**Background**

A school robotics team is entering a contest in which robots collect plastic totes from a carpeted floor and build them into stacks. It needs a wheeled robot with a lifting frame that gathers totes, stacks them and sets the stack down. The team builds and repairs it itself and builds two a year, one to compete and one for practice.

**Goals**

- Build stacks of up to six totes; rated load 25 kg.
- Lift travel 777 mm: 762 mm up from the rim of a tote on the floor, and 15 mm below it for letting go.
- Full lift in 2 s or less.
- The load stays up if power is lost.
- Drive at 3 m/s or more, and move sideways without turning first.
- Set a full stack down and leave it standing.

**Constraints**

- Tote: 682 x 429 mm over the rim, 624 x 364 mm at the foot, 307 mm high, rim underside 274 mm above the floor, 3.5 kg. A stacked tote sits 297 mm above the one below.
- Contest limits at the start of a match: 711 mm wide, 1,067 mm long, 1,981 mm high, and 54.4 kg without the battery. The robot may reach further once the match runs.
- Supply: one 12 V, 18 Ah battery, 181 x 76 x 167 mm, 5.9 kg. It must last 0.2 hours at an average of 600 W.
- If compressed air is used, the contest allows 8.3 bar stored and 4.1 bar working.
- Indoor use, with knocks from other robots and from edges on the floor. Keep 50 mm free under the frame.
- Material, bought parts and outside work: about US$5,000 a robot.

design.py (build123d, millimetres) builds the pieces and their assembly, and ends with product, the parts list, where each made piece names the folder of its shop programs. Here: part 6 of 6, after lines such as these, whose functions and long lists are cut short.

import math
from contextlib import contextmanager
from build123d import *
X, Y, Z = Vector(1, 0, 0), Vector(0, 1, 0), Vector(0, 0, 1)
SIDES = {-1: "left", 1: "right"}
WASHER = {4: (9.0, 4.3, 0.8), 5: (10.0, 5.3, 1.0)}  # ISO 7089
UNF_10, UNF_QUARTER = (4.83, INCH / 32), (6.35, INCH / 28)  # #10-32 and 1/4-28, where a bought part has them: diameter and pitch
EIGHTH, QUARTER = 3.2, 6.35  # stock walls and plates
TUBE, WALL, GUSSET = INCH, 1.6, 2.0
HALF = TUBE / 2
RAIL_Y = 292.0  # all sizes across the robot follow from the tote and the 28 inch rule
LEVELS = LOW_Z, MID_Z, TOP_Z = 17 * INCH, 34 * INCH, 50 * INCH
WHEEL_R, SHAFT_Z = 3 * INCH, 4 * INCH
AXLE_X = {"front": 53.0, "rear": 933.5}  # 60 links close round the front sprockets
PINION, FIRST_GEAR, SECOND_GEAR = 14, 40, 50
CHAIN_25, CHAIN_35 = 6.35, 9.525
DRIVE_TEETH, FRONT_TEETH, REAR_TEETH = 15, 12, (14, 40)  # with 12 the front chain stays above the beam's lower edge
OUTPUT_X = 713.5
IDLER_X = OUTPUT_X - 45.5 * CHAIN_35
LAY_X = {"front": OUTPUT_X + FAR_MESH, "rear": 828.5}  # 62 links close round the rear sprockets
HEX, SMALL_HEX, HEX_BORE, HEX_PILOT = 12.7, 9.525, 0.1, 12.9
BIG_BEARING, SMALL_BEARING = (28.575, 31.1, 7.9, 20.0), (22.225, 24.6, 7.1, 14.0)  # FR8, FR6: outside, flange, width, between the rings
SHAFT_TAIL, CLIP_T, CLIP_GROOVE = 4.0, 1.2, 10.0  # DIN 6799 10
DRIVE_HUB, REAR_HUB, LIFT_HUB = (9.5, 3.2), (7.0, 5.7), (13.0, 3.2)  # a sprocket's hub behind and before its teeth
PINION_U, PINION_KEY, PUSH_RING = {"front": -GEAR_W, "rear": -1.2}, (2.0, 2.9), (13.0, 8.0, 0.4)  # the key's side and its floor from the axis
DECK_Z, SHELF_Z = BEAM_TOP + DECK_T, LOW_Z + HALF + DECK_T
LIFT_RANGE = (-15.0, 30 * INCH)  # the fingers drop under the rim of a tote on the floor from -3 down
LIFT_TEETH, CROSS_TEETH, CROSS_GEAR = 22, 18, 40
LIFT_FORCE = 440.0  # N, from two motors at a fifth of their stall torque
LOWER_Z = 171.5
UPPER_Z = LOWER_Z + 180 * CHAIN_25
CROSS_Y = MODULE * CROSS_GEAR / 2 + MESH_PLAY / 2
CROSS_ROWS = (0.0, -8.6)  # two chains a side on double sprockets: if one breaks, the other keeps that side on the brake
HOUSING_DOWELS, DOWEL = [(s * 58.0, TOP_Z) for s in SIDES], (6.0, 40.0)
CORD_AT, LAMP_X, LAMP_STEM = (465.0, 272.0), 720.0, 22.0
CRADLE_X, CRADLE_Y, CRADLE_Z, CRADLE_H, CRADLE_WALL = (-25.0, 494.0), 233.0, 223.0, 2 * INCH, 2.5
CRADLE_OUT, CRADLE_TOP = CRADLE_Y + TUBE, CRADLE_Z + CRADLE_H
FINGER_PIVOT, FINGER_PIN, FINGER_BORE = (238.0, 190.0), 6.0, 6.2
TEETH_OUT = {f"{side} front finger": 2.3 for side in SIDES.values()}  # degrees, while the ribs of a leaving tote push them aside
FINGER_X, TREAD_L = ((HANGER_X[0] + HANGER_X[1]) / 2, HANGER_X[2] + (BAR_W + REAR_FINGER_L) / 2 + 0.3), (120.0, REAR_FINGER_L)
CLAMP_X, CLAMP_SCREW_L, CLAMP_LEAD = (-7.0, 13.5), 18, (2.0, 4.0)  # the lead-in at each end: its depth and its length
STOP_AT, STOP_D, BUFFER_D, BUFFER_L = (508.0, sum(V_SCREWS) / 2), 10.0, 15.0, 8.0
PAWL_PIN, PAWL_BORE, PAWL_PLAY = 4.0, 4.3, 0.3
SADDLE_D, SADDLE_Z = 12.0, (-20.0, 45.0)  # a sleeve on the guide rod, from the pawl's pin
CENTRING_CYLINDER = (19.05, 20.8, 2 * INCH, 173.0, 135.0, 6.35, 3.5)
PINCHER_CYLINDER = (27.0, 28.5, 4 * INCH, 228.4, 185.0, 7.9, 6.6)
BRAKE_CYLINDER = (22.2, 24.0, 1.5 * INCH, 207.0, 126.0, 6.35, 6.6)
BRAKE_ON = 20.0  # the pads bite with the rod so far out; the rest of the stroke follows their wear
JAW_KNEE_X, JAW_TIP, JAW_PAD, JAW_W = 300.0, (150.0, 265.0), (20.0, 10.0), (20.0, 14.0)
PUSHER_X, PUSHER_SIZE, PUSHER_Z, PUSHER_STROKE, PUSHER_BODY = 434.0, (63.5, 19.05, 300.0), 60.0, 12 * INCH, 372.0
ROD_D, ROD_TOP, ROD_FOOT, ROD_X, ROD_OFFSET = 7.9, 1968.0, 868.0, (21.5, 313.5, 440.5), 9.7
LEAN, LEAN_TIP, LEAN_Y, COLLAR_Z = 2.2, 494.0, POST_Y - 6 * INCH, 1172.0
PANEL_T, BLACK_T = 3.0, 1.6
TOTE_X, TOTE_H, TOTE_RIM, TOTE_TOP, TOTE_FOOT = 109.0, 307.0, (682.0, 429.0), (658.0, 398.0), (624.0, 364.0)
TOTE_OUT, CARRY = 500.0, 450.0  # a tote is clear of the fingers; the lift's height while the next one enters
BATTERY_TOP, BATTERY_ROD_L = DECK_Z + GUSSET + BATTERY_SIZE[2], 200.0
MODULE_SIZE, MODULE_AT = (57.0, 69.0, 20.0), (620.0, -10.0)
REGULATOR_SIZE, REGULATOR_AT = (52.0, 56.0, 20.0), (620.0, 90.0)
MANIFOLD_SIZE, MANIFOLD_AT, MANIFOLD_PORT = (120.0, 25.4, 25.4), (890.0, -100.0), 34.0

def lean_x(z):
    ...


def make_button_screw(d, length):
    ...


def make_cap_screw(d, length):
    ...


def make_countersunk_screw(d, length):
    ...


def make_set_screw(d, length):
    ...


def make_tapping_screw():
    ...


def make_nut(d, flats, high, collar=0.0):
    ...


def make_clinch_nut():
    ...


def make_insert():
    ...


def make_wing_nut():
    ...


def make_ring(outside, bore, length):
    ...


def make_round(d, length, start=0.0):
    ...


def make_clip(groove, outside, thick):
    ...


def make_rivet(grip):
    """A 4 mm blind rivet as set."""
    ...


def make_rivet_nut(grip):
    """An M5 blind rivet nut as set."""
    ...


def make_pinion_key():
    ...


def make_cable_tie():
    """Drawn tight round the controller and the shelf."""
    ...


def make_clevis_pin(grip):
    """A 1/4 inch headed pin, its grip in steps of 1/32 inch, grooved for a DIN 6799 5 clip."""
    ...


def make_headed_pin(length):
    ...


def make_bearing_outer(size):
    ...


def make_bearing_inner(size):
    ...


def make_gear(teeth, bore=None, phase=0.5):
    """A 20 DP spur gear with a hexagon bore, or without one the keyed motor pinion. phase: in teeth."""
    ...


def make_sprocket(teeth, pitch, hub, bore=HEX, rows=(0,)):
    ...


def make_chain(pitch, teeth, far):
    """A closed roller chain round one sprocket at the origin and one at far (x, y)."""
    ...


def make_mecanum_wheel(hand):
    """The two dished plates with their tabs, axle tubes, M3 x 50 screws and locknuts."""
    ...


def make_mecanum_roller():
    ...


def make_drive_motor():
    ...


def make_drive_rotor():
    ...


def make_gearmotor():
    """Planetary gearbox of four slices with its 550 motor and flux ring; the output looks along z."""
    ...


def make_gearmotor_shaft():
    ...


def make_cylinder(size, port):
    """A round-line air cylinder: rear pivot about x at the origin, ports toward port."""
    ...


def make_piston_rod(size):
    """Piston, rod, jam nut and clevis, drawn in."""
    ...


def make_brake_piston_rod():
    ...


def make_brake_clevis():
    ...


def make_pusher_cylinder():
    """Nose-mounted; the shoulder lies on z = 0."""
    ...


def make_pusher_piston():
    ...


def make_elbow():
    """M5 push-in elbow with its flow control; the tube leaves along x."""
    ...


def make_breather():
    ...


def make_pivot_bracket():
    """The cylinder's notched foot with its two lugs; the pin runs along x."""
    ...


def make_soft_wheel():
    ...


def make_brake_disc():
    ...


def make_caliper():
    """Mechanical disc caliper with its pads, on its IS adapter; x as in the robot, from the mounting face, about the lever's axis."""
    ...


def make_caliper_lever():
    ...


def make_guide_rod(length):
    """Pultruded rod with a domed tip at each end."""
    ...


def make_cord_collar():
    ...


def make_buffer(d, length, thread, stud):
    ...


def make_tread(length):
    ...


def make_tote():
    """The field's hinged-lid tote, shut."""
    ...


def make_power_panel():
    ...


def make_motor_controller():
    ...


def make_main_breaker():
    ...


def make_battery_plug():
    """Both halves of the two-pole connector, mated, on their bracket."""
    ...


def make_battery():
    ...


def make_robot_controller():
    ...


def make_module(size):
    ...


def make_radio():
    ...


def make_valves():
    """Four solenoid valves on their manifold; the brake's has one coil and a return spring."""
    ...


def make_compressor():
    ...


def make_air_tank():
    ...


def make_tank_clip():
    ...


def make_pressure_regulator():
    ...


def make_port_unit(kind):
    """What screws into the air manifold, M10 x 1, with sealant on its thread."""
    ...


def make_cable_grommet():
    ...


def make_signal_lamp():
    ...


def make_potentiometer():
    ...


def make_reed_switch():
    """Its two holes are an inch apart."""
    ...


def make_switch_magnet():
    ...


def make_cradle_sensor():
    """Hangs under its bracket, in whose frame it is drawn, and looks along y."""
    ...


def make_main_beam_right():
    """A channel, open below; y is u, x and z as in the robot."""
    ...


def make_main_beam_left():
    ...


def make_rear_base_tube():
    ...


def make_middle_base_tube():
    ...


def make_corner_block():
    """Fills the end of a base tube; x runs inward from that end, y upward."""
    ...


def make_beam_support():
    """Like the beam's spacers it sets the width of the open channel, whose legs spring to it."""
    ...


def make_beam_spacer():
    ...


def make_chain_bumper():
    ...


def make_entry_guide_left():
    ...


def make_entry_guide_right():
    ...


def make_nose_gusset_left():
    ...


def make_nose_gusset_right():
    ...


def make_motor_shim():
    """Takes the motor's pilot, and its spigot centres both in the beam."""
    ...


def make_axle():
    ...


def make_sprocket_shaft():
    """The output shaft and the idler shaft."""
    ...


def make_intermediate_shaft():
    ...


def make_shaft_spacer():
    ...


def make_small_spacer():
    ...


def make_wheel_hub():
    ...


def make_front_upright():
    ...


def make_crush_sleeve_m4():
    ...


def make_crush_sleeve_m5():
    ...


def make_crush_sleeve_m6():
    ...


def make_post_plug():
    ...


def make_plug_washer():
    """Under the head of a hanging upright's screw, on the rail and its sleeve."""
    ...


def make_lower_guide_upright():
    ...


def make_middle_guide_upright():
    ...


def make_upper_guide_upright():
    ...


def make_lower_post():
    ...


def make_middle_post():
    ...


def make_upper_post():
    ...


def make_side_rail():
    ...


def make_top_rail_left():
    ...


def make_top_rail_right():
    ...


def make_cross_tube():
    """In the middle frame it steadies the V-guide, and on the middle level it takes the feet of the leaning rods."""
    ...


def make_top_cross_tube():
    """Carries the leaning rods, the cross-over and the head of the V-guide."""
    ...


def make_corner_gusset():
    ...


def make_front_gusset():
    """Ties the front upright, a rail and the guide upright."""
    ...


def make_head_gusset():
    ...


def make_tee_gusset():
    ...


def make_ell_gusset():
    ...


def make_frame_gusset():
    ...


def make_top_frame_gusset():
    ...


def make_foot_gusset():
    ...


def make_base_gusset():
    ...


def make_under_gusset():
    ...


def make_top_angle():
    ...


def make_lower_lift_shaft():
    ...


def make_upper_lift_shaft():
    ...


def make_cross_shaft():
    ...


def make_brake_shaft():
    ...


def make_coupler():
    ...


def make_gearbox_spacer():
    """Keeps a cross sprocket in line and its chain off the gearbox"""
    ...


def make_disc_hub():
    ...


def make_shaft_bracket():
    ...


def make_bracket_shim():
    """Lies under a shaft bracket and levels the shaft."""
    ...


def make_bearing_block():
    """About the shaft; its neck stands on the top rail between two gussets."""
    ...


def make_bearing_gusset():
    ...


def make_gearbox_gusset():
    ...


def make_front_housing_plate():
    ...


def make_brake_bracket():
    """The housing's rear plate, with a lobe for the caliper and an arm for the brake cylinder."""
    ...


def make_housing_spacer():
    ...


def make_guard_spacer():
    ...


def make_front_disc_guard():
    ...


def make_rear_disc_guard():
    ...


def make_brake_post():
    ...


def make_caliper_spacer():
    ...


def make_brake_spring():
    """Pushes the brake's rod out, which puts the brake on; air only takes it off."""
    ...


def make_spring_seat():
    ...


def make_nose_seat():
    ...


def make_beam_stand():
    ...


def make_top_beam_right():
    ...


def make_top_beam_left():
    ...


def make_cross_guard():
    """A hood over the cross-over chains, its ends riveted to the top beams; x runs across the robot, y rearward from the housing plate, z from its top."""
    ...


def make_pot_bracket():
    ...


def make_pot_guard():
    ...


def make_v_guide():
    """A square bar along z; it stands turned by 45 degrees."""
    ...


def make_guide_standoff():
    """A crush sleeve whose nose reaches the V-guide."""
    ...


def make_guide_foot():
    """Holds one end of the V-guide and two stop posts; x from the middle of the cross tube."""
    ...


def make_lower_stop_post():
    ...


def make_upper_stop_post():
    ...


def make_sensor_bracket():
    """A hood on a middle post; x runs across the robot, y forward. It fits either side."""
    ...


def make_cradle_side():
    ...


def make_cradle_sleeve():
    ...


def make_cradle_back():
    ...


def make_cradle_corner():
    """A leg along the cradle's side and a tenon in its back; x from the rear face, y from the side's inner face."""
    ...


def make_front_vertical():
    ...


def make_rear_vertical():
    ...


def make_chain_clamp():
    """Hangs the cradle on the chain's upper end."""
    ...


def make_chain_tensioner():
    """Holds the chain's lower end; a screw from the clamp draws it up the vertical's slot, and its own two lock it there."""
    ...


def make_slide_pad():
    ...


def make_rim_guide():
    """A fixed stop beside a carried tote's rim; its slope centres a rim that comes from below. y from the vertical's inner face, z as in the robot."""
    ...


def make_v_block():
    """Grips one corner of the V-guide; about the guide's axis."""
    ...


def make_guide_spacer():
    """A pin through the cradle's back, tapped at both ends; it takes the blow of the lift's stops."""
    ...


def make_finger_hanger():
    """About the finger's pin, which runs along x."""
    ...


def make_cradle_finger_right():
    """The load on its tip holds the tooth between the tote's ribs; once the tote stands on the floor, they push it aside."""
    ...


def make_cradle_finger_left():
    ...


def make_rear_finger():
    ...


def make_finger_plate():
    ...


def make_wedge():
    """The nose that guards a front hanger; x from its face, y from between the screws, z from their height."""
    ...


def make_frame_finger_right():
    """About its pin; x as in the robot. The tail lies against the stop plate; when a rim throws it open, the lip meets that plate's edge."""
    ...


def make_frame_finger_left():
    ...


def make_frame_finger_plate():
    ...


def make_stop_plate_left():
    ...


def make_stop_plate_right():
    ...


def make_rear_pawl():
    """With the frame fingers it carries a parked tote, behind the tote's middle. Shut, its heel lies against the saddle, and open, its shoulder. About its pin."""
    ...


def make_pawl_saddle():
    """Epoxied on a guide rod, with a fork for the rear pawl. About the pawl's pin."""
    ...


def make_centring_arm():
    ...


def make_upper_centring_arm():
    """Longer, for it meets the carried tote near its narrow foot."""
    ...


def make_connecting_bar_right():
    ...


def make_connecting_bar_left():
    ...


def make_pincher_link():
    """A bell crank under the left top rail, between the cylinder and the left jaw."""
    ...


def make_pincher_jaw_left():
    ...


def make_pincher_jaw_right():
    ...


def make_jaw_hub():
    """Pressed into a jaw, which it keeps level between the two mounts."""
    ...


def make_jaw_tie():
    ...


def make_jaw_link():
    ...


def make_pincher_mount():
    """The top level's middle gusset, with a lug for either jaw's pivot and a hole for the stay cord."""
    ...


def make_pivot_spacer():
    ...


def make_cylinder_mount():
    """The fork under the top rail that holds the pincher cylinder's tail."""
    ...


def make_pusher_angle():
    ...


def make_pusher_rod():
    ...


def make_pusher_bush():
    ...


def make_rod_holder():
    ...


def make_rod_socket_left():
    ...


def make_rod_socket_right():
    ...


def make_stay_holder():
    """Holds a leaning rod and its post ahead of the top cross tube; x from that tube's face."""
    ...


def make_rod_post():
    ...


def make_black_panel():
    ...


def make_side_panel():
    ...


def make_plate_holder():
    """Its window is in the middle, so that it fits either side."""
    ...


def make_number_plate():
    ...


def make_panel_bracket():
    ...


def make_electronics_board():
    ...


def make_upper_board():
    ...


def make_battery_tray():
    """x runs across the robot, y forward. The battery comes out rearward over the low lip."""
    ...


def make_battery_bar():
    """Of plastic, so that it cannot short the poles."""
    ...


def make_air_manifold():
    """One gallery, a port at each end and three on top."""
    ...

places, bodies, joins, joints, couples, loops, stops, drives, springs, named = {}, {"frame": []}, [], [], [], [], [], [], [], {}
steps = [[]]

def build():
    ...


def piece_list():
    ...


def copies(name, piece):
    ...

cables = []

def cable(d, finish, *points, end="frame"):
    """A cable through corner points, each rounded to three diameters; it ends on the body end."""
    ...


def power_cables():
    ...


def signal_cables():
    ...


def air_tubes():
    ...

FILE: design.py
def stay_cords():
    """Each is tied through its collar's eye and knotted above the lower pincher mount; the knots are left out."""
    for s in SIDES:
        cable(2.5, "black cord", (lean_x(COLLAR_Z) - 12.5, s * (LEAN_Y + 2.5), COLLAR_Z + 1), (lean_x(COLLAR_Z) - 12.5, s * (LEAN_Y + 10), COLLAR_Z + 1), (CORD_AT[0], s * CORD_AT[1], TOP_Z - HALF - 8), (CORD_AT[0], s * CORD_AT[1], TOP_Z - HALF))


def harness():
    power_cables()
    signal_cables()
    air_tubes()
    stay_cords()
    return cables


if __name__ == "__main__":
    build()
    assembly = Compound(children=[
        *copies("Main beam left", make_main_beam_left()),  # Main beam left
        *copies("Middle base tube", make_middle_base_tube()),  # Middle base tube
        *copies("Corner block", make_corner_block()),  # Corner block
        *copies("Pusher bush", make_pusher_bush()),  # Pusher bush
        *copies("Pusher cylinder", make_pusher_cylinder()),  # Pusher cylinder
        *copies("Pusher piston rod", make_pusher_piston()),  # Pusher piston rod
        *copies("Elbow", make_elbow()),  # Elbow
        *copies("Rear base tube", make_rear_base_tube()),  # Rear base tube
        *copies("Main beam right", make_main_beam_right()),  # Main beam right
        *copies("Pusher angle", make_pusher_angle()),  # Pusher angle
        *copies("Pusher rod", make_pusher_rod()),  # Pusher rod
        *copies("Base gusset", make_base_gusset()),  # Base gusset
        *copies("Beam support", make_beam_support()),  # Beam support
        *copies("Under gusset", make_under_gusset()),  # Under gusset
        *copies("Post plug", make_post_plug()),  # Post plug
        *copies("Nose gusset left", make_nose_gusset_left()),  # Nose gusset left
        *copies("Entry guide left", make_entry_guide_left()),  # Entry guide left
        *copies("Pot guard", make_pot_guard()),  # Pot guard
        *copies("Nose gusset right", make_nose_gusset_right()),  # Nose gusset right
        *copies("Entry guide right", make_entry_guide_right()),  # Entry guide right
        *copies("Large bearing outer", make_bearing_outer(BIG_BEARING)),  # Large bearing outer
        *copies("Large bearing inner", make_bearing_inner(BIG_BEARING)),  # Large bearing inner

        *copies("Drive sprocket", make_sprocket(DRIVE_TEETH, CHAIN_35, DRIVE_HUB)),  # Drive sprocket
        *copies("Front sprocket", make_sprocket(FRONT_TEETH, CHAIN_35, DRIVE_HUB)),  # Front sprocket
        *copies("Shaft spacer", make_shaft_spacer()),  # Shaft spacer
        *copies("Axle", make_axle()),  # Axle
        *copies("Sprocket shaft", make_sprocket_shaft()),  # Sprocket shaft
        *copies("Output gear", make_gear(SECOND_GEAR, HEX)),  # Output gear
        *copies("Rear wheel sprocket", make_sprocket(REAR_TEETH[1], CHAIN_25, REAR_HUB)),  # Rear wheel sprocket
        *copies("Small bearing outer", make_bearing_outer(SMALL_BEARING)),  # Small bearing outer
        *copies("Small bearing inner", make_bearing_inner(SMALL_BEARING)),  # Small bearing inner
        *copies("First gear", make_gear(FIRST_GEAR, SMALL_HEX)),  # First gear
        *copies("Second pinion", make_gear(PINION, SMALL_HEX, 0)),  # Second pinion
        *copies("Small spacer", make_small_spacer()),  # Small spacer
        *copies("Intermediate shaft", make_intermediate_shaft()),  # Intermediate shaft
        *copies("Rear gear", make_gear(SECOND_GEAR, SMALL_HEX)),  # Rear gear
        *copies("Small sprocket", make_sprocket(REAR_TEETH[0], CHAIN_25, (REAR_HUB[0], REAR_HUB[1] + 0.7), SMALL_HEX)),  # Small sprocket
        *copies("Drive motor", make_drive_motor()),  # Drive motor
        *copies("Drive motor rotor", make_drive_rotor()),  # Drive motor rotor
        *copies("Motor shim", make_motor_shim()),  # Motor shim
        *copies("Push-on ring", make_ring(*PUSH_RING)),  # Push-on ring
        *copies("Pinion key", make_pinion_key()),  # Pinion key
        *copies("Motor pinion", make_gear(PINION, None, 0)),  # Motor pinion
        *copies("Motor screw", make_cap_screw(UNF_10[0], 15.9)),  # Motor screw
        *copies("Front chain", make_chain(CHAIN_35, (FRONT_TEETH, FRONT_TEETH), (IDLER_X - AXLE_X["front"], SHAFT_Z - WHEEL_R))),  # Front chain
        *copies("Rear chain", make_chain(CHAIN_25, REAR_TEETH, (AXLE_X["rear"] - LAY_X["rear"], WHEEL_R - SHAFT_Z))),  # Rear chain
        *copies("Chain bumper", make_chain_bumper()),  # Chain bumper
        *copies("Beam spacer", make_beam_spacer()),  # Beam spacer
        *copies("Outside chain", make_chain(CHAIN_35, (DRIVE_TEETH, DRIVE_TEETH), (OUTPUT_X - IDLER_X, 0))),  # Outside chain
        *copies("Left mecanum roller", make_mecanum_roller()),  # Left mecanum roller
        *copies("Left mecanum wheel", make_mecanum_wheel(1)),  # Left mecanum wheel
        *copies("Wheel hub", make_wheel_hub()),  # Wheel hub
        *copies("Right mecanum roller", make_mecanum_roller()),  # Right mecanum roller
        *copies("Right mecanum wheel", make_mecanum_wheel(-1)),  # Right mecanum wheel
        *copies("Bracket shim", make_bracket_shim()),  # Bracket shim
        *copies("Shaft bracket", make_shaft_bracket()),  # Shaft bracket
        *copies("Lift sprocket", make_sprocket(LIFT_TEETH, CHAIN_25, LIFT_HUB)),  # Lift sprocket
        *copies("Lower lift shaft", make_lower_lift_shaft()),  # Lower lift shaft
        *copies("Pot bracket", make_pot_bracket()),  # Pot bracket
        *copies("Height potentiometer", make_potentiometer()),  # Height potentiometer
        *copies("Potentiometer shaft", make_round(QUARTER, 28, -5.9)),  # Potentiometer shaft
        *copies("Electronics board", make_electronics_board()),  # Electronics board
        *copies("Power panel", make_power_panel()),  # Power panel
        *copies("Main breaker", make_main_breaker()),  # Main breaker
        *copies("Battery plug", make_battery_plug()),  # Battery plug
        *copies("Motor controller", make_motor_controller()),  # Motor controller
        *copies("Battery tray", make_battery_tray()),  # Battery tray
        *copies("Battery rod", make_round(5, BATTERY_ROD_L, -BATTERY_ROD_L)),  # Battery rod
        *copies("Front upright", make_front_upright()),  # Front upright
        *copies("Crush sleeve M4", make_crush_sleeve_m4()),  # Crush sleeve M4
        *copies("Lower post", make_lower_post()),  # Lower post
        *copies("Side rail", make_side_rail()),  # Side rail
        *copies("Cross tube", make_cross_tube()),  # Cross tube
        *copies("Tee gusset", make_tee_gusset()),  # Tee gusset
        *copies("Ell gusset", make_ell_gusset()),  # Ell gusset
        *copies("Crush sleeve M6", make_crush_sleeve_m6()),  # Crush sleeve M6
        *copies("Panel bracket", make_panel_bracket()),  # Panel bracket
        *copies("Side panel", make_side_panel()),  # Side panel
        *copies("Plate holder", make_plate_holder()),  # Plate holder
        *copies("Number plate", make_number_plate()),  # Number plate
        *copies("Upper board", make_upper_board()),  # Upper board
        *copies("Robot controller", make_robot_controller()),  # Robot controller
        *copies("Cable tie", make_cable_tie()),  # Cable tie
        *copies("Pneumatic module", make_module(MODULE_SIZE)),  # Pneumatic module
        *copies("Voltage module", make_module(REGULATOR_SIZE)),  # Voltage module
        *copies("Wireless bridge", make_radio()),  # Wireless bridge
        *copies("Solenoid valves", make_valves()),  # Solenoid valves
        *copies("Compressor", make_compressor()),  # Compressor
        *copies("Pressure regulator", make_pressure_regulator()),  # Pressure regulator
        *copies("Tank clip", make_tank_clip()),  # Tank clip
        *copies("Air tank", make_air_tank()),  # Air tank
        *copies("Air manifold", make_air_manifold()),  # Air manifold
        *copies("Straight fitting", make_port_unit("fitting")),  # Straight fitting
        *copies("Pressure switch", make_port_unit("switch")),  # Pressure switch
        *copies("Pressure gauge", make_port_unit("gauge")),  # Pressure gauge
        *copies("Vent valve", make_port_unit("valve")),  # Vent valve
        *copies("Lower guide upright", make_lower_guide_upright()),  # Lower guide upright
        *copies("Plug washer", make_plug_washer()),  # Plug washer
        *copies("Middle post", make_middle_post()),  # Middle post
        *copies("Middle guide upright", make_middle_guide_upright()),  # Middle guide upright
        *copies("Upper post", make_upper_post()),  # Upper post
        *copies("Upper guide upright", make_upper_guide_upright()),  # Upper guide upright
        *copies("Top rail left", make_top_rail_left()),  # Top rail left
        *copies("Top cross tube", make_top_cross_tube()),  # Top cross tube
        *copies("Top rail right", make_top_rail_right()),  # Top rail right
        *copies("Pincher mount", make_pincher_mount()),  # Pincher mount
        *copies("Crush sleeve M5", make_crush_sleeve_m5()),  # Crush sleeve M5
        *copies("Cable grommet", make_cable_grommet()),  # Cable grommet
        *copies("Front gusset", make_front_gusset()),  # Front gusset
        *copies("Corner gusset", make_corner_gusset()),  # Corner gusset
        *copies("Head gusset", make_head_gusset()),  # Head gusset
        *copies("Foot gusset", make_foot_gusset()),  # Foot gusset
        *copies("Frame gusset", make_frame_gusset()),  # Frame gusset
        *copies("Top frame gusset", make_top_frame_gusset()),  # Top frame gusset
        *copies("Rod socket left", make_rod_socket_left()),  # Rod socket left
        *copies("Rod socket right", make_rod_socket_right()),  # Rod socket right
        *copies("Top angle", make_top_angle()),  # Top angle
        *copies("Sensor bracket", make_sensor_bracket()),  # Sensor bracket
        *copies("Cradle sensor", make_cradle_sensor()),  # Cradle sensor
        *copies("Lift end switch", make_reed_switch()),  # Lift end switch
        *copies("Black panel", make_black_panel()),  # Black panel
        *copies("Stay holder", make_stay_holder()),  # Stay holder
        *copies("Rod post", make_rod_post()),  # Rod post
        *copies("Long guide rod", make_guide_rod(ROD_TOP - ROD_FOOT)),  # Long guide rod
        *copies("Cord collar", make_cord_collar()),  # Cord collar
        *copies("Cradle back", make_cradle_back()),  # Cradle back
        *copies("Guide spacer", make_guide_spacer()),  # Guide spacer
        *copies("V block", make_v_block()),  # V block
        *copies("Cradle corner", make_cradle_corner()),  # Cradle corner
        *copies("Cradle side", make_cradle_side()),  # Cradle side
        *copies("Cradle sleeve", make_cradle_sleeve()),  # Cradle sleeve
        *copies("Front vertical", make_front_vertical()),  # Front vertical
        *copies("Rear vertical", make_rear_vertical()),  # Rear vertical
        *copies("Finger hanger", make_finger_hanger()),  # Finger hanger
        *copies("Cradle finger left", make_cradle_finger_left()),  # Cradle finger left
        *copies("Cradle finger right", make_cradle_finger_right()),  # Cradle finger right
        *copies("Front tread", make_tread(TREAD_L[0])),  # Front tread
        *copies("Rear finger", make_rear_finger()),  # Rear finger
        *copies("Rear tread", make_tread(TREAD_L[1])),  # Rear tread
        *copies("Finger plate", make_finger_plate()),  # Finger plate
        *copies("Finger dowel", make_round(FINGER_PIN, 50)),  # Finger dowel
        *copies("Finger pin", make_headed_pin(60)),  # Finger pin
        *copies("Wedge", make_wedge()),  # Wedge
        *copies("Slide pad", make_slide_pad()),  # Slide pad
        *copies("Rim guide", make_rim_guide()),  # Rim guide
        *copies("Switch magnet", make_switch_magnet()),  # Switch magnet
        *copies("V guide", make_v_guide()),  # V guide
        *copies("Guide standoff", make_guide_standoff()),  # Guide standoff
        *copies("Guide foot", make_guide_foot()),  # Guide foot
        *copies("Lower stop post", make_lower_stop_post()),  # Lower stop post
        *copies("Lift buffer", make_buffer(BUFFER_D, BUFFER_L, 4, 8)),  # Lift buffer
        *copies("Upper stop post", make_upper_stop_post()),  # Upper stop post
        *copies("Cylinder mount", make_cylinder_mount()),  # Cylinder mount
        *copies("Bearing block", make_bearing_block()),  # Bearing block
        *copies("Bearing gusset", make_bearing_gusset()),  # Bearing gusset
        *copies("Upper lift shaft", make_upper_lift_shaft()),  # Upper lift shaft
        *copies("Coupler", make_coupler()),  # Coupler
        *copies("Lift gearmotor", make_gearmotor()),  # Lift gearmotor
        *copies("Gearmotor shaft", make_gearmotor_shaft()),  # Gearmotor shaft
        *copies("Gearbox spacer", make_gearbox_spacer()),  # Gearbox spacer
        *copies("Cross sprocket", make_sprocket(CROSS_TEETH, CHAIN_25, LIFT_HUB, rows=CROSS_ROWS)),  # Cross sprocket
        *copies("Gearbox gusset", make_gearbox_gusset()),  # Gearbox gusset
        *copies("Front housing plate", make_front_housing_plate()),  # Front housing plate
        *copies("Housing spacer", make_housing_spacer()),  # Housing spacer
        *copies("Housing dowel", make_round(*DOWEL)),  # Housing dowel
        *copies("Brake shaft", make_brake_shaft()),  # Brake shaft
        *copies("Cross gear", make_gear(CROSS_GEAR, HEX, 0.25)),  # Cross gear
        *copies("Cross shaft", make_cross_shaft()),  # Cross shaft
        *copies("Brake bracket", make_brake_bracket()),  # Brake bracket
        *copies("Front disc guard", make_front_disc_guard()),  # Front disc guard
        *copies("Disc hub", make_disc_hub()),  # Disc hub
        *copies("Brake disc", make_brake_disc()),  # Brake disc
        *copies("Caliper spacer", make_caliper_spacer()),  # Caliper spacer
        *copies("Brake caliper", make_caliper()),  # Brake caliper
        *copies("Caliper lever", make_caliper_lever()),  # Caliper lever
        *copies("Guard spacer", make_guard_spacer()),  # Guard spacer
        *copies("Rear disc guard", make_rear_disc_guard()),  # Rear disc guard
        *copies("Brake post", make_brake_post()),  # Brake post
        *copies("Brake cylinder", make_cylinder(BRAKE_CYLINDER, X)),  # Brake cylinder
        *copies("Brake piston rod", make_brake_piston_rod()),  # Brake piston rod
        *copies("Brake spring", make_brake_spring()),  # Brake spring
        *copies("Spring seat", make_spring_seat()),  # Spring seat
        *copies("Nose seat", make_nose_seat()),  # Nose seat
        *copies("Breather", make_breather()),  # Breather
        *copies("Brake clevis", make_brake_clevis()),  # Brake clevis
        *copies("Cross chain", make_chain(CHAIN_25, (CROSS_TEETH, CROSS_TEETH), (RAIL_Y - CROSS_Y, 0))),  # Cross chain
        *copies("Jaw tie", make_jaw_tie()),  # Jaw tie
        *copies("Pincher jaw left", make_pincher_jaw_left()),  # Pincher jaw left
        *copies("Jaw hub", make_jaw_hub()),  # Jaw hub
        *copies("Jaw pad", make_buffer(*JAW_PAD, 6, 6)),  # Jaw pad
        *copies("Pincher jaw right", make_pincher_jaw_right()),  # Pincher jaw right
        *copies("Frame finger left", make_frame_finger_left()),  # Frame finger left
        *copies("Frame finger plate", make_frame_finger_plate()),  # Frame finger plate
        *copies("Stop plate left", make_stop_plate_left()),  # Stop plate left
        *copies("Stop plate right", make_stop_plate_right()),  # Stop plate right
        *copies("Frame finger right", make_frame_finger_right()),  # Frame finger right
        *copies("Lift chain", make_chain(CHAIN_25, (LIFT_TEETH, LIFT_TEETH), (0, UPPER_Z - LOWER_Z))),  # Lift chain
        *copies("Chain clamp", make_chain_clamp()),  # Chain clamp
        *copies("Chain tensioner", make_chain_tensioner()),  # Chain tensioner
        *copies("Pivot spacer", make_pivot_spacer()),  # Pivot spacer
        *copies("Pincher link", make_pincher_link()),  # Pincher link
        *copies("Jaw link", make_jaw_link()),  # Jaw link
        *copies("Pincher cylinder", make_cylinder(PINCHER_CYLINDER, Y)),  # Pincher cylinder
        *copies("Pincher piston rod", make_piston_rod(PINCHER_CYLINDER)),  # Pincher piston rod
        *copies("Centring arm", make_centring_arm()),  # Centring arm
        *copies("Soft wheel", make_soft_wheel()),  # Soft wheel
        *copies("Upper centring arm", make_upper_centring_arm()),  # Upper centring arm
        *copies("Pivot bracket", make_pivot_bracket()),  # Pivot bracket
        *copies("Centring cylinder", make_cylinder(CENTRING_CYLINDER, X)),  # Centring cylinder
        *copies("Centring piston rod", make_piston_rod(CENTRING_CYLINDER)),  # Centring piston rod
        *copies("Connecting bar left", make_connecting_bar_left()),  # Connecting bar left
        *copies("Beam stand", make_beam_stand()),  # Beam stand
        *copies("Top beam left", make_top_beam_left()),  # Top beam left
        *copies("Rod holder", make_rod_holder()),  # Rod holder
        *copies("Signal lamp", make_signal_lamp()),  # Signal lamp
        *copies("Short guide rod", make_guide_rod(ROD_TOP - TOP_Z + HALF)),  # Short guide rod
        *copies("Pawl saddle", make_pawl_saddle()),  # Pawl saddle
        *copies("Rear pawl", make_rear_pawl()),  # Rear pawl
        *copies("Pawl pin", make_round(PAWL_PIN, SADDLE_D)),  # Pawl pin
        *copies("Connecting bar right", make_connecting_bar_right()),  # Connecting bar right
        *copies("Top beam right", make_top_beam_right()),  # Top beam right
        *copies("Cross guard", make_cross_guard()),  # Cross guard
        *copies("Battery", make_battery()),  # Battery
        *copies("Battery bar", make_battery_bar()),  # Battery bar
        *copies("Tote", make_tote()),  # Tote
        *copies("Black rivet", make_rivet(BLACK_T + WALL)),  # Black rivet
        *copies("Button screw M3x6", make_button_screw(3, 6)),  # Button screw M3x6
        *copies("Button screw M3x6 with thread lock", make_button_screw(3, 6)),  # Button screw M3x6 with thread lock
        *copies("Button screw M3x8 with thread lock", make_button_screw(3, 8)),  # Button screw M3x8 with thread lock
        *copies("Button screw M4x12 with thread lock", make_button_screw(4, 12)),  # Button screw M4x12 with thread lock
        *copies("Button screw M4x14", make_button_screw(4, 14)),  # Button screw M4x14
        *copies("Button screw M4x14 with thread lock", make_button_screw(4, 14)),  # Button screw M4x14 with thread lock
        *copies("Button screw M4x16", make_button_screw(4, 16)),  # Button screw M4x16
        *copies("Button screw M4x20 with thread lock", make_button_screw(4, 20)),  # Button screw M4x20 with thread lock
        *copies("Button screw M4x35", make_button_screw(4, 35)),  # Button screw M4x35
        *copies("Button screw M4x35 with thread lock", make_button_screw(4, 35)),  # Button screw M4x35 with thread lock
        *copies("Button screw M4x40 with thread lock", make_button_screw(4, 40)),  # Button screw M4x40 with thread lock
        *copies("Button screw M4x8 with thread lock", make_button_screw(4, 8)),  # Button screw M4x8 with thread lock
        *copies("Button screw M5x10 with thread lock", make_button_screw(5, 10)),  # Button screw M5x10 with thread lock
        *copies("Button screw M5x12 with thread lock", make_button_screw(5, 12)),  # Button screw M5x12 with thread lock
        *copies("Button screw M5x14", make_button_screw(5, 14)),  # Button screw M5x14
        *copies("Button screw M5x16", make_button_screw(5, 16)),  # Button screw M5x16
        *copies("Button screw M5x16 with thread lock", make_button_screw(5, 16)),  # Button screw M5x16 with thread lock
        *copies("Button screw M5x35", make_button_screw(5, 35)),  # Button screw M5x35
        *copies("Button screw M5x35 with thread lock", make_button_screw(5, 35)),  # Button screw M5x35 with thread lock
        *copies("Button screw M5x40", make_button_screw(5, 40)),  # Button screw M5x40
        *copies("Button screw M5x40 with thread lock", make_button_screw(5, 40)),  # Button screw M5x40 with thread lock
        *copies("Button screw M5x60", make_button_screw(5, 60)),  # Button screw M5x60
        *copies("Button screw M5x8 with thread lock", make_button_screw(5, 8)),  # Button screw M5x8 with thread lock
        *copies("Button screw M6x12 with thread lock", make_button_screw(6, 12)),  # Button screw M6x12 with thread lock
        *copies("Button screw M6x16 with thread lock", make_button_screw(6, 16)),  # Button screw M6x16 with thread lock
        *copies("Button screw M6x25 with thread lock", make_button_screw(6, 25)),  # Button screw M6x25 with thread lock
        *copies("Cap screw M3x18 with thread lock", make_cap_screw(3, CLAMP_SCREW_L)),  # Cap screw M3x18 with thread lock
        *copies("Cap screw M4x16 with thread lock", make_cap_screw(4, 16)),  # Cap screw M4x16 with thread lock
        *copies("Cap screw M4x35", make_cap_screw(4, 35)),  # Cap screw M4x35
        *copies("Cap screw M4x40", make_cap_screw(4, 40)),  # Cap screw M4x40
        *copies("Cap screw M4x60 with thread lock", make_cap_screw(4, 60)),  # Cap screw M4x60 with thread lock
        *copies("Cap screw M5x12", make_cap_screw(5, 12)),  # Cap screw M5x12
        *copies("Cap screw M5x12 with thread lock", make_cap_screw(5, 12)),  # Cap screw M5x12 with thread lock
        *copies("Cap screw M5x30 with thread lock", make_cap_screw(5, 30)),  # Cap screw M5x30 with thread lock
        *copies("Cap screw M6x16 with thread lock", make_cap_screw(6, 16)),  # Cap screw M6x16 with thread lock
        *copies("Cap screw M6x45 with thread lock", make_cap_screw(6, 45)),  # Cap screw M6x45 with thread lock
        *copies("Clevis pin 10.3 mm", make_clevis_pin(10.3)),  # Clevis pin 10.3 mm
        *copies("Clevis pin 107.2 mm", make_clevis_pin(107.2)),  # Clevis pin 107.2 mm
        *copies("Clevis pin 13.5 mm", make_clevis_pin(13.5)),  # Clevis pin 13.5 mm
        *copies("Clevis pin 15.1 mm", make_clevis_pin(15.1)),  # Clevis pin 15.1 mm
        *copies("Clevis pin 17.5 mm", make_clevis_pin(17.5)),  # Clevis pin 17.5 mm
        *copies("Clevis pin 30.2 mm", make_clevis_pin(30.2)),  # Clevis pin 30.2 mm
        *copies("Clevis pin 34.1 mm", make_clevis_pin(34.1)),  # Clevis pin 34.1 mm
        *copies("Clevis pin 37.3 mm", make_clevis_pin(37.3)),  # Clevis pin 37.3 mm
        *copies("Clinch nut", make_clinch_nut()),  # Clinch nut
        *copies("Insert M4", make_insert()),  # Insert M4
        *copies("Countersunk screw M4x16 with thread lock", make_countersunk_screw(4, 16)),  # Countersunk screw M4x16 with thread lock
        *copies("Countersunk screw M5x16 with thread lock", make_countersunk_screw(5, 16)),  # Countersunk screw M5x16 with thread lock
        *copies("End washer", make_ring(25, 6.4, 1.5)),  # End washer
        *copies("Lamp nut", make_nut(LAMP_STEM, 27, 6)),  # Lamp nut
        *copies("Locknut M4", make_nut(4, 7, 3.2, 1.8)),  # Locknut M4
        *copies("Locknut M5", make_nut(5, 8, 4.7, 1.5)),  # Locknut M5
        *copies("Nose nut", make_nut(16, 24, 8)),  # Nose nut
        *copies("Nylon washer", make_ring(12, 6.4, 1.6)),  # Nylon washer
        *copies("Pot nut", make_nut(10, 16, 5)),  # Pot nut
        *copies("Retaining clip 10 mm", make_clip(CLIP_GROOVE, 20, CLIP_T)),  # Retaining clip 10 mm
        *copies("Retaining clip 5 mm", make_clip(5, 11, 0.7)),  # Retaining clip 5 mm
        *copies("Rivet 4x3", make_rivet(3)),  # Rivet 4x3
        *copies("Rivet 4x3.6", make_rivet(3.6)),  # Rivet 4x3.6
        *copies("Rivet 4x4.6", make_rivet(4.6)),  # Rivet 4x4.6
        *copies("Rivet 4x4.8", make_rivet(4.8)),  # Rivet 4x4.8
        *copies("Rivet 4x5.2", make_rivet(5.2)),  # Rivet 4x5.2
        *copies("Rivet 4x5.5", make_rivet(5.5)),  # Rivet 4x5.5
        *copies("Rivet 4x6.2", make_rivet(6.2)),  # Rivet 4x6.2
        *copies("Rivet 4x7.6", make_rivet(7.6)),  # Rivet 4x7.6
        *copies("Rivet 4x9.2", make_rivet(9.2)),  # Rivet 4x9.2
        *copies("Rivet nut M5, grip 2.5", make_rivet_nut(CRADLE_WALL)),  # Rivet nut M5, grip 2.5
        *copies("Rivet nut M5, grip 3.2", make_rivet_nut(EIGHTH)),  # Rivet nut M5, grip 3.2
        *copies("Set screw M3x3 with thread lock", make_set_screw(3, 3)),  # Set screw M3x3 with thread lock
        *copies("Set screw M4x12 with thread lock", make_set_screw(4, 12)),  # Set screw M4x12 with thread lock
        *copies("Set screw M4x4 with thread lock", make_set_screw(4, 4)),  # Set screw M4x4 with thread lock
        *copies("Set screw M4x6 with thread lock", make_set_screw(4, 6)),  # Set screw M4x6 with thread lock
        *copies("Tapping screw", make_tapping_screw()),  # Tapping screw
        *copies("Washer M4", make_ring(*WASHER[4])),  # Washer M4
        *copies("Washer M5", make_ring(*WASHER[5])),  # Washer M5
        *copies("Wing nut", make_wing_nut()),  # Wing nut
    ])
    helpers = {"pincher": -PINCHER_CYLINDER[2], "left centring": CENTRING_CYLINDER[2], "right centring": CENTRING_CYLINDER[2]}
    manifold_mouth = lambda s: [MANIFOLD_AT[0] + s * (MANIFOLD_SIZE[0] / 2 + 10), MANIFOLD_AT[1], SHELF_Z + MANIFOLD_SIZE[2] / 2]
    product = {
        "name": "Tote-stacking lift robot on mecanum wheels",
        "yearly": 2,  # one to compete and one to practise
        "pieces": piece_list(),
        "bodies": bodies,
        "joins": joins,
        "joints": joints,
        "stops": stops,
        "loops": loops,
        "springs": springs,
        "couples": couples,
        "drives": drives,
        "tools": [{"on": named["cradle", -1], "at": [TOTE_X, 0, CRADLE_TOP], "payload_kg": 25}],
        "rolls": {"along": [-1, 0, 0], "wheels": named["wheels"]},  # the wheels also drive it sideways and turn it on the spot
        "carries": [{"on": named["fingers"], "newtons": 250}],
        # 12 V: battery 18 Ah -> SB50 plug -> 120 A main breaker, whose button cuts every motor and valve coil -> power panel, all in 6 AWG.
        #   40 A branches, 12 AWG: four 60 A controllers -> the four wheel motors. 30 A branches, 14 AWG: two controllers -> the lift motors.
        #   10 A fuse, 18 AWG: robot controller. 20 A fuse: pneumatic module and voltage module.
        # 5 V, 2 A: voltage module -> wireless bridge, whose Ethernet lead runs to the robot controller. Loss of radio disables all outputs.
        # Robot controller: six PWM leads -> motor controllers; analogue input and 5 V -> height potentiometer; four digital inputs <- lift end switches
        #   and the cradle sensors, which free the centring arms at the carrying height; lamp output 12 V -> signal lamp; CAN -> pneumatic module -> power panel.
        # Pneumatic module: 12 V 9 A -> compressor; input <- pressure switch; seven 12 V 0.1 A outputs -> valve coils. The brake's valve springs back to brake on,
        #   and the brake's own spring holds 16 N m with new pads and 11 at the stroke's end, against the full load's 6.5; 3.6 bar takes it off.
        # Air: compressor -> two tanks -> manifold with switch, stored-pressure gauge and vent valve, 8.3 bar -> regulator with working-pressure gauge, 4.1 bar -> valves
        #   -> both ports of four cylinders, and the rod side of the brake's, whose other side breathes.
        "cables": harness(),
        "order": steps[0],
        "show": [
            {"move": {"brake": -BRAKE_ON}, "seconds": 0.3},
            {"move": {"lift": CARRY}, "seconds": 1.4},
            {"move": helpers, "seconds": 0.5},
            {"move": {"roll": 600}, "seconds": 1.2},
            {"move": dict.fromkeys(helpers, 0), "seconds": 0.5},
            {"move": {"lift": 0}, "seconds": 1.4},
            {"move": {**TEETH_OUT, "brake": 0}, "seconds": 0.2},
            {"move": {"pusher": PUSHER_STROKE, "tote": PUSHER_STROKE - 3.2}, "seconds": 1.1},
        ],
        "spec": {
            "grams": 62200,  # an estimate: 116.4 lb, a 13 lb battery and one 7.8 lb tote
            "size": [1242, 708, ROD_TOP],  # with the tote
            "volts": 12,
            "watts": 600,
            "run_hours": 0.2,
            "work": [{"drive": "lift", "by": "motor", "out": "lift", "travel": LIFT_RANGE[1] - LIFT_RANGE[0], "newtons": 250, "rated": LIFT_FORCE}],
            "loads": [{"in": "Air manifold-1", "bar": 8.3}],
            "flows": [{"of": "air", "bar": 8.3, "in": manifold_mouth(1), "out": manifold_mouth(-1), "bore": 4}],  # the one made piece that carries air
        },
    }
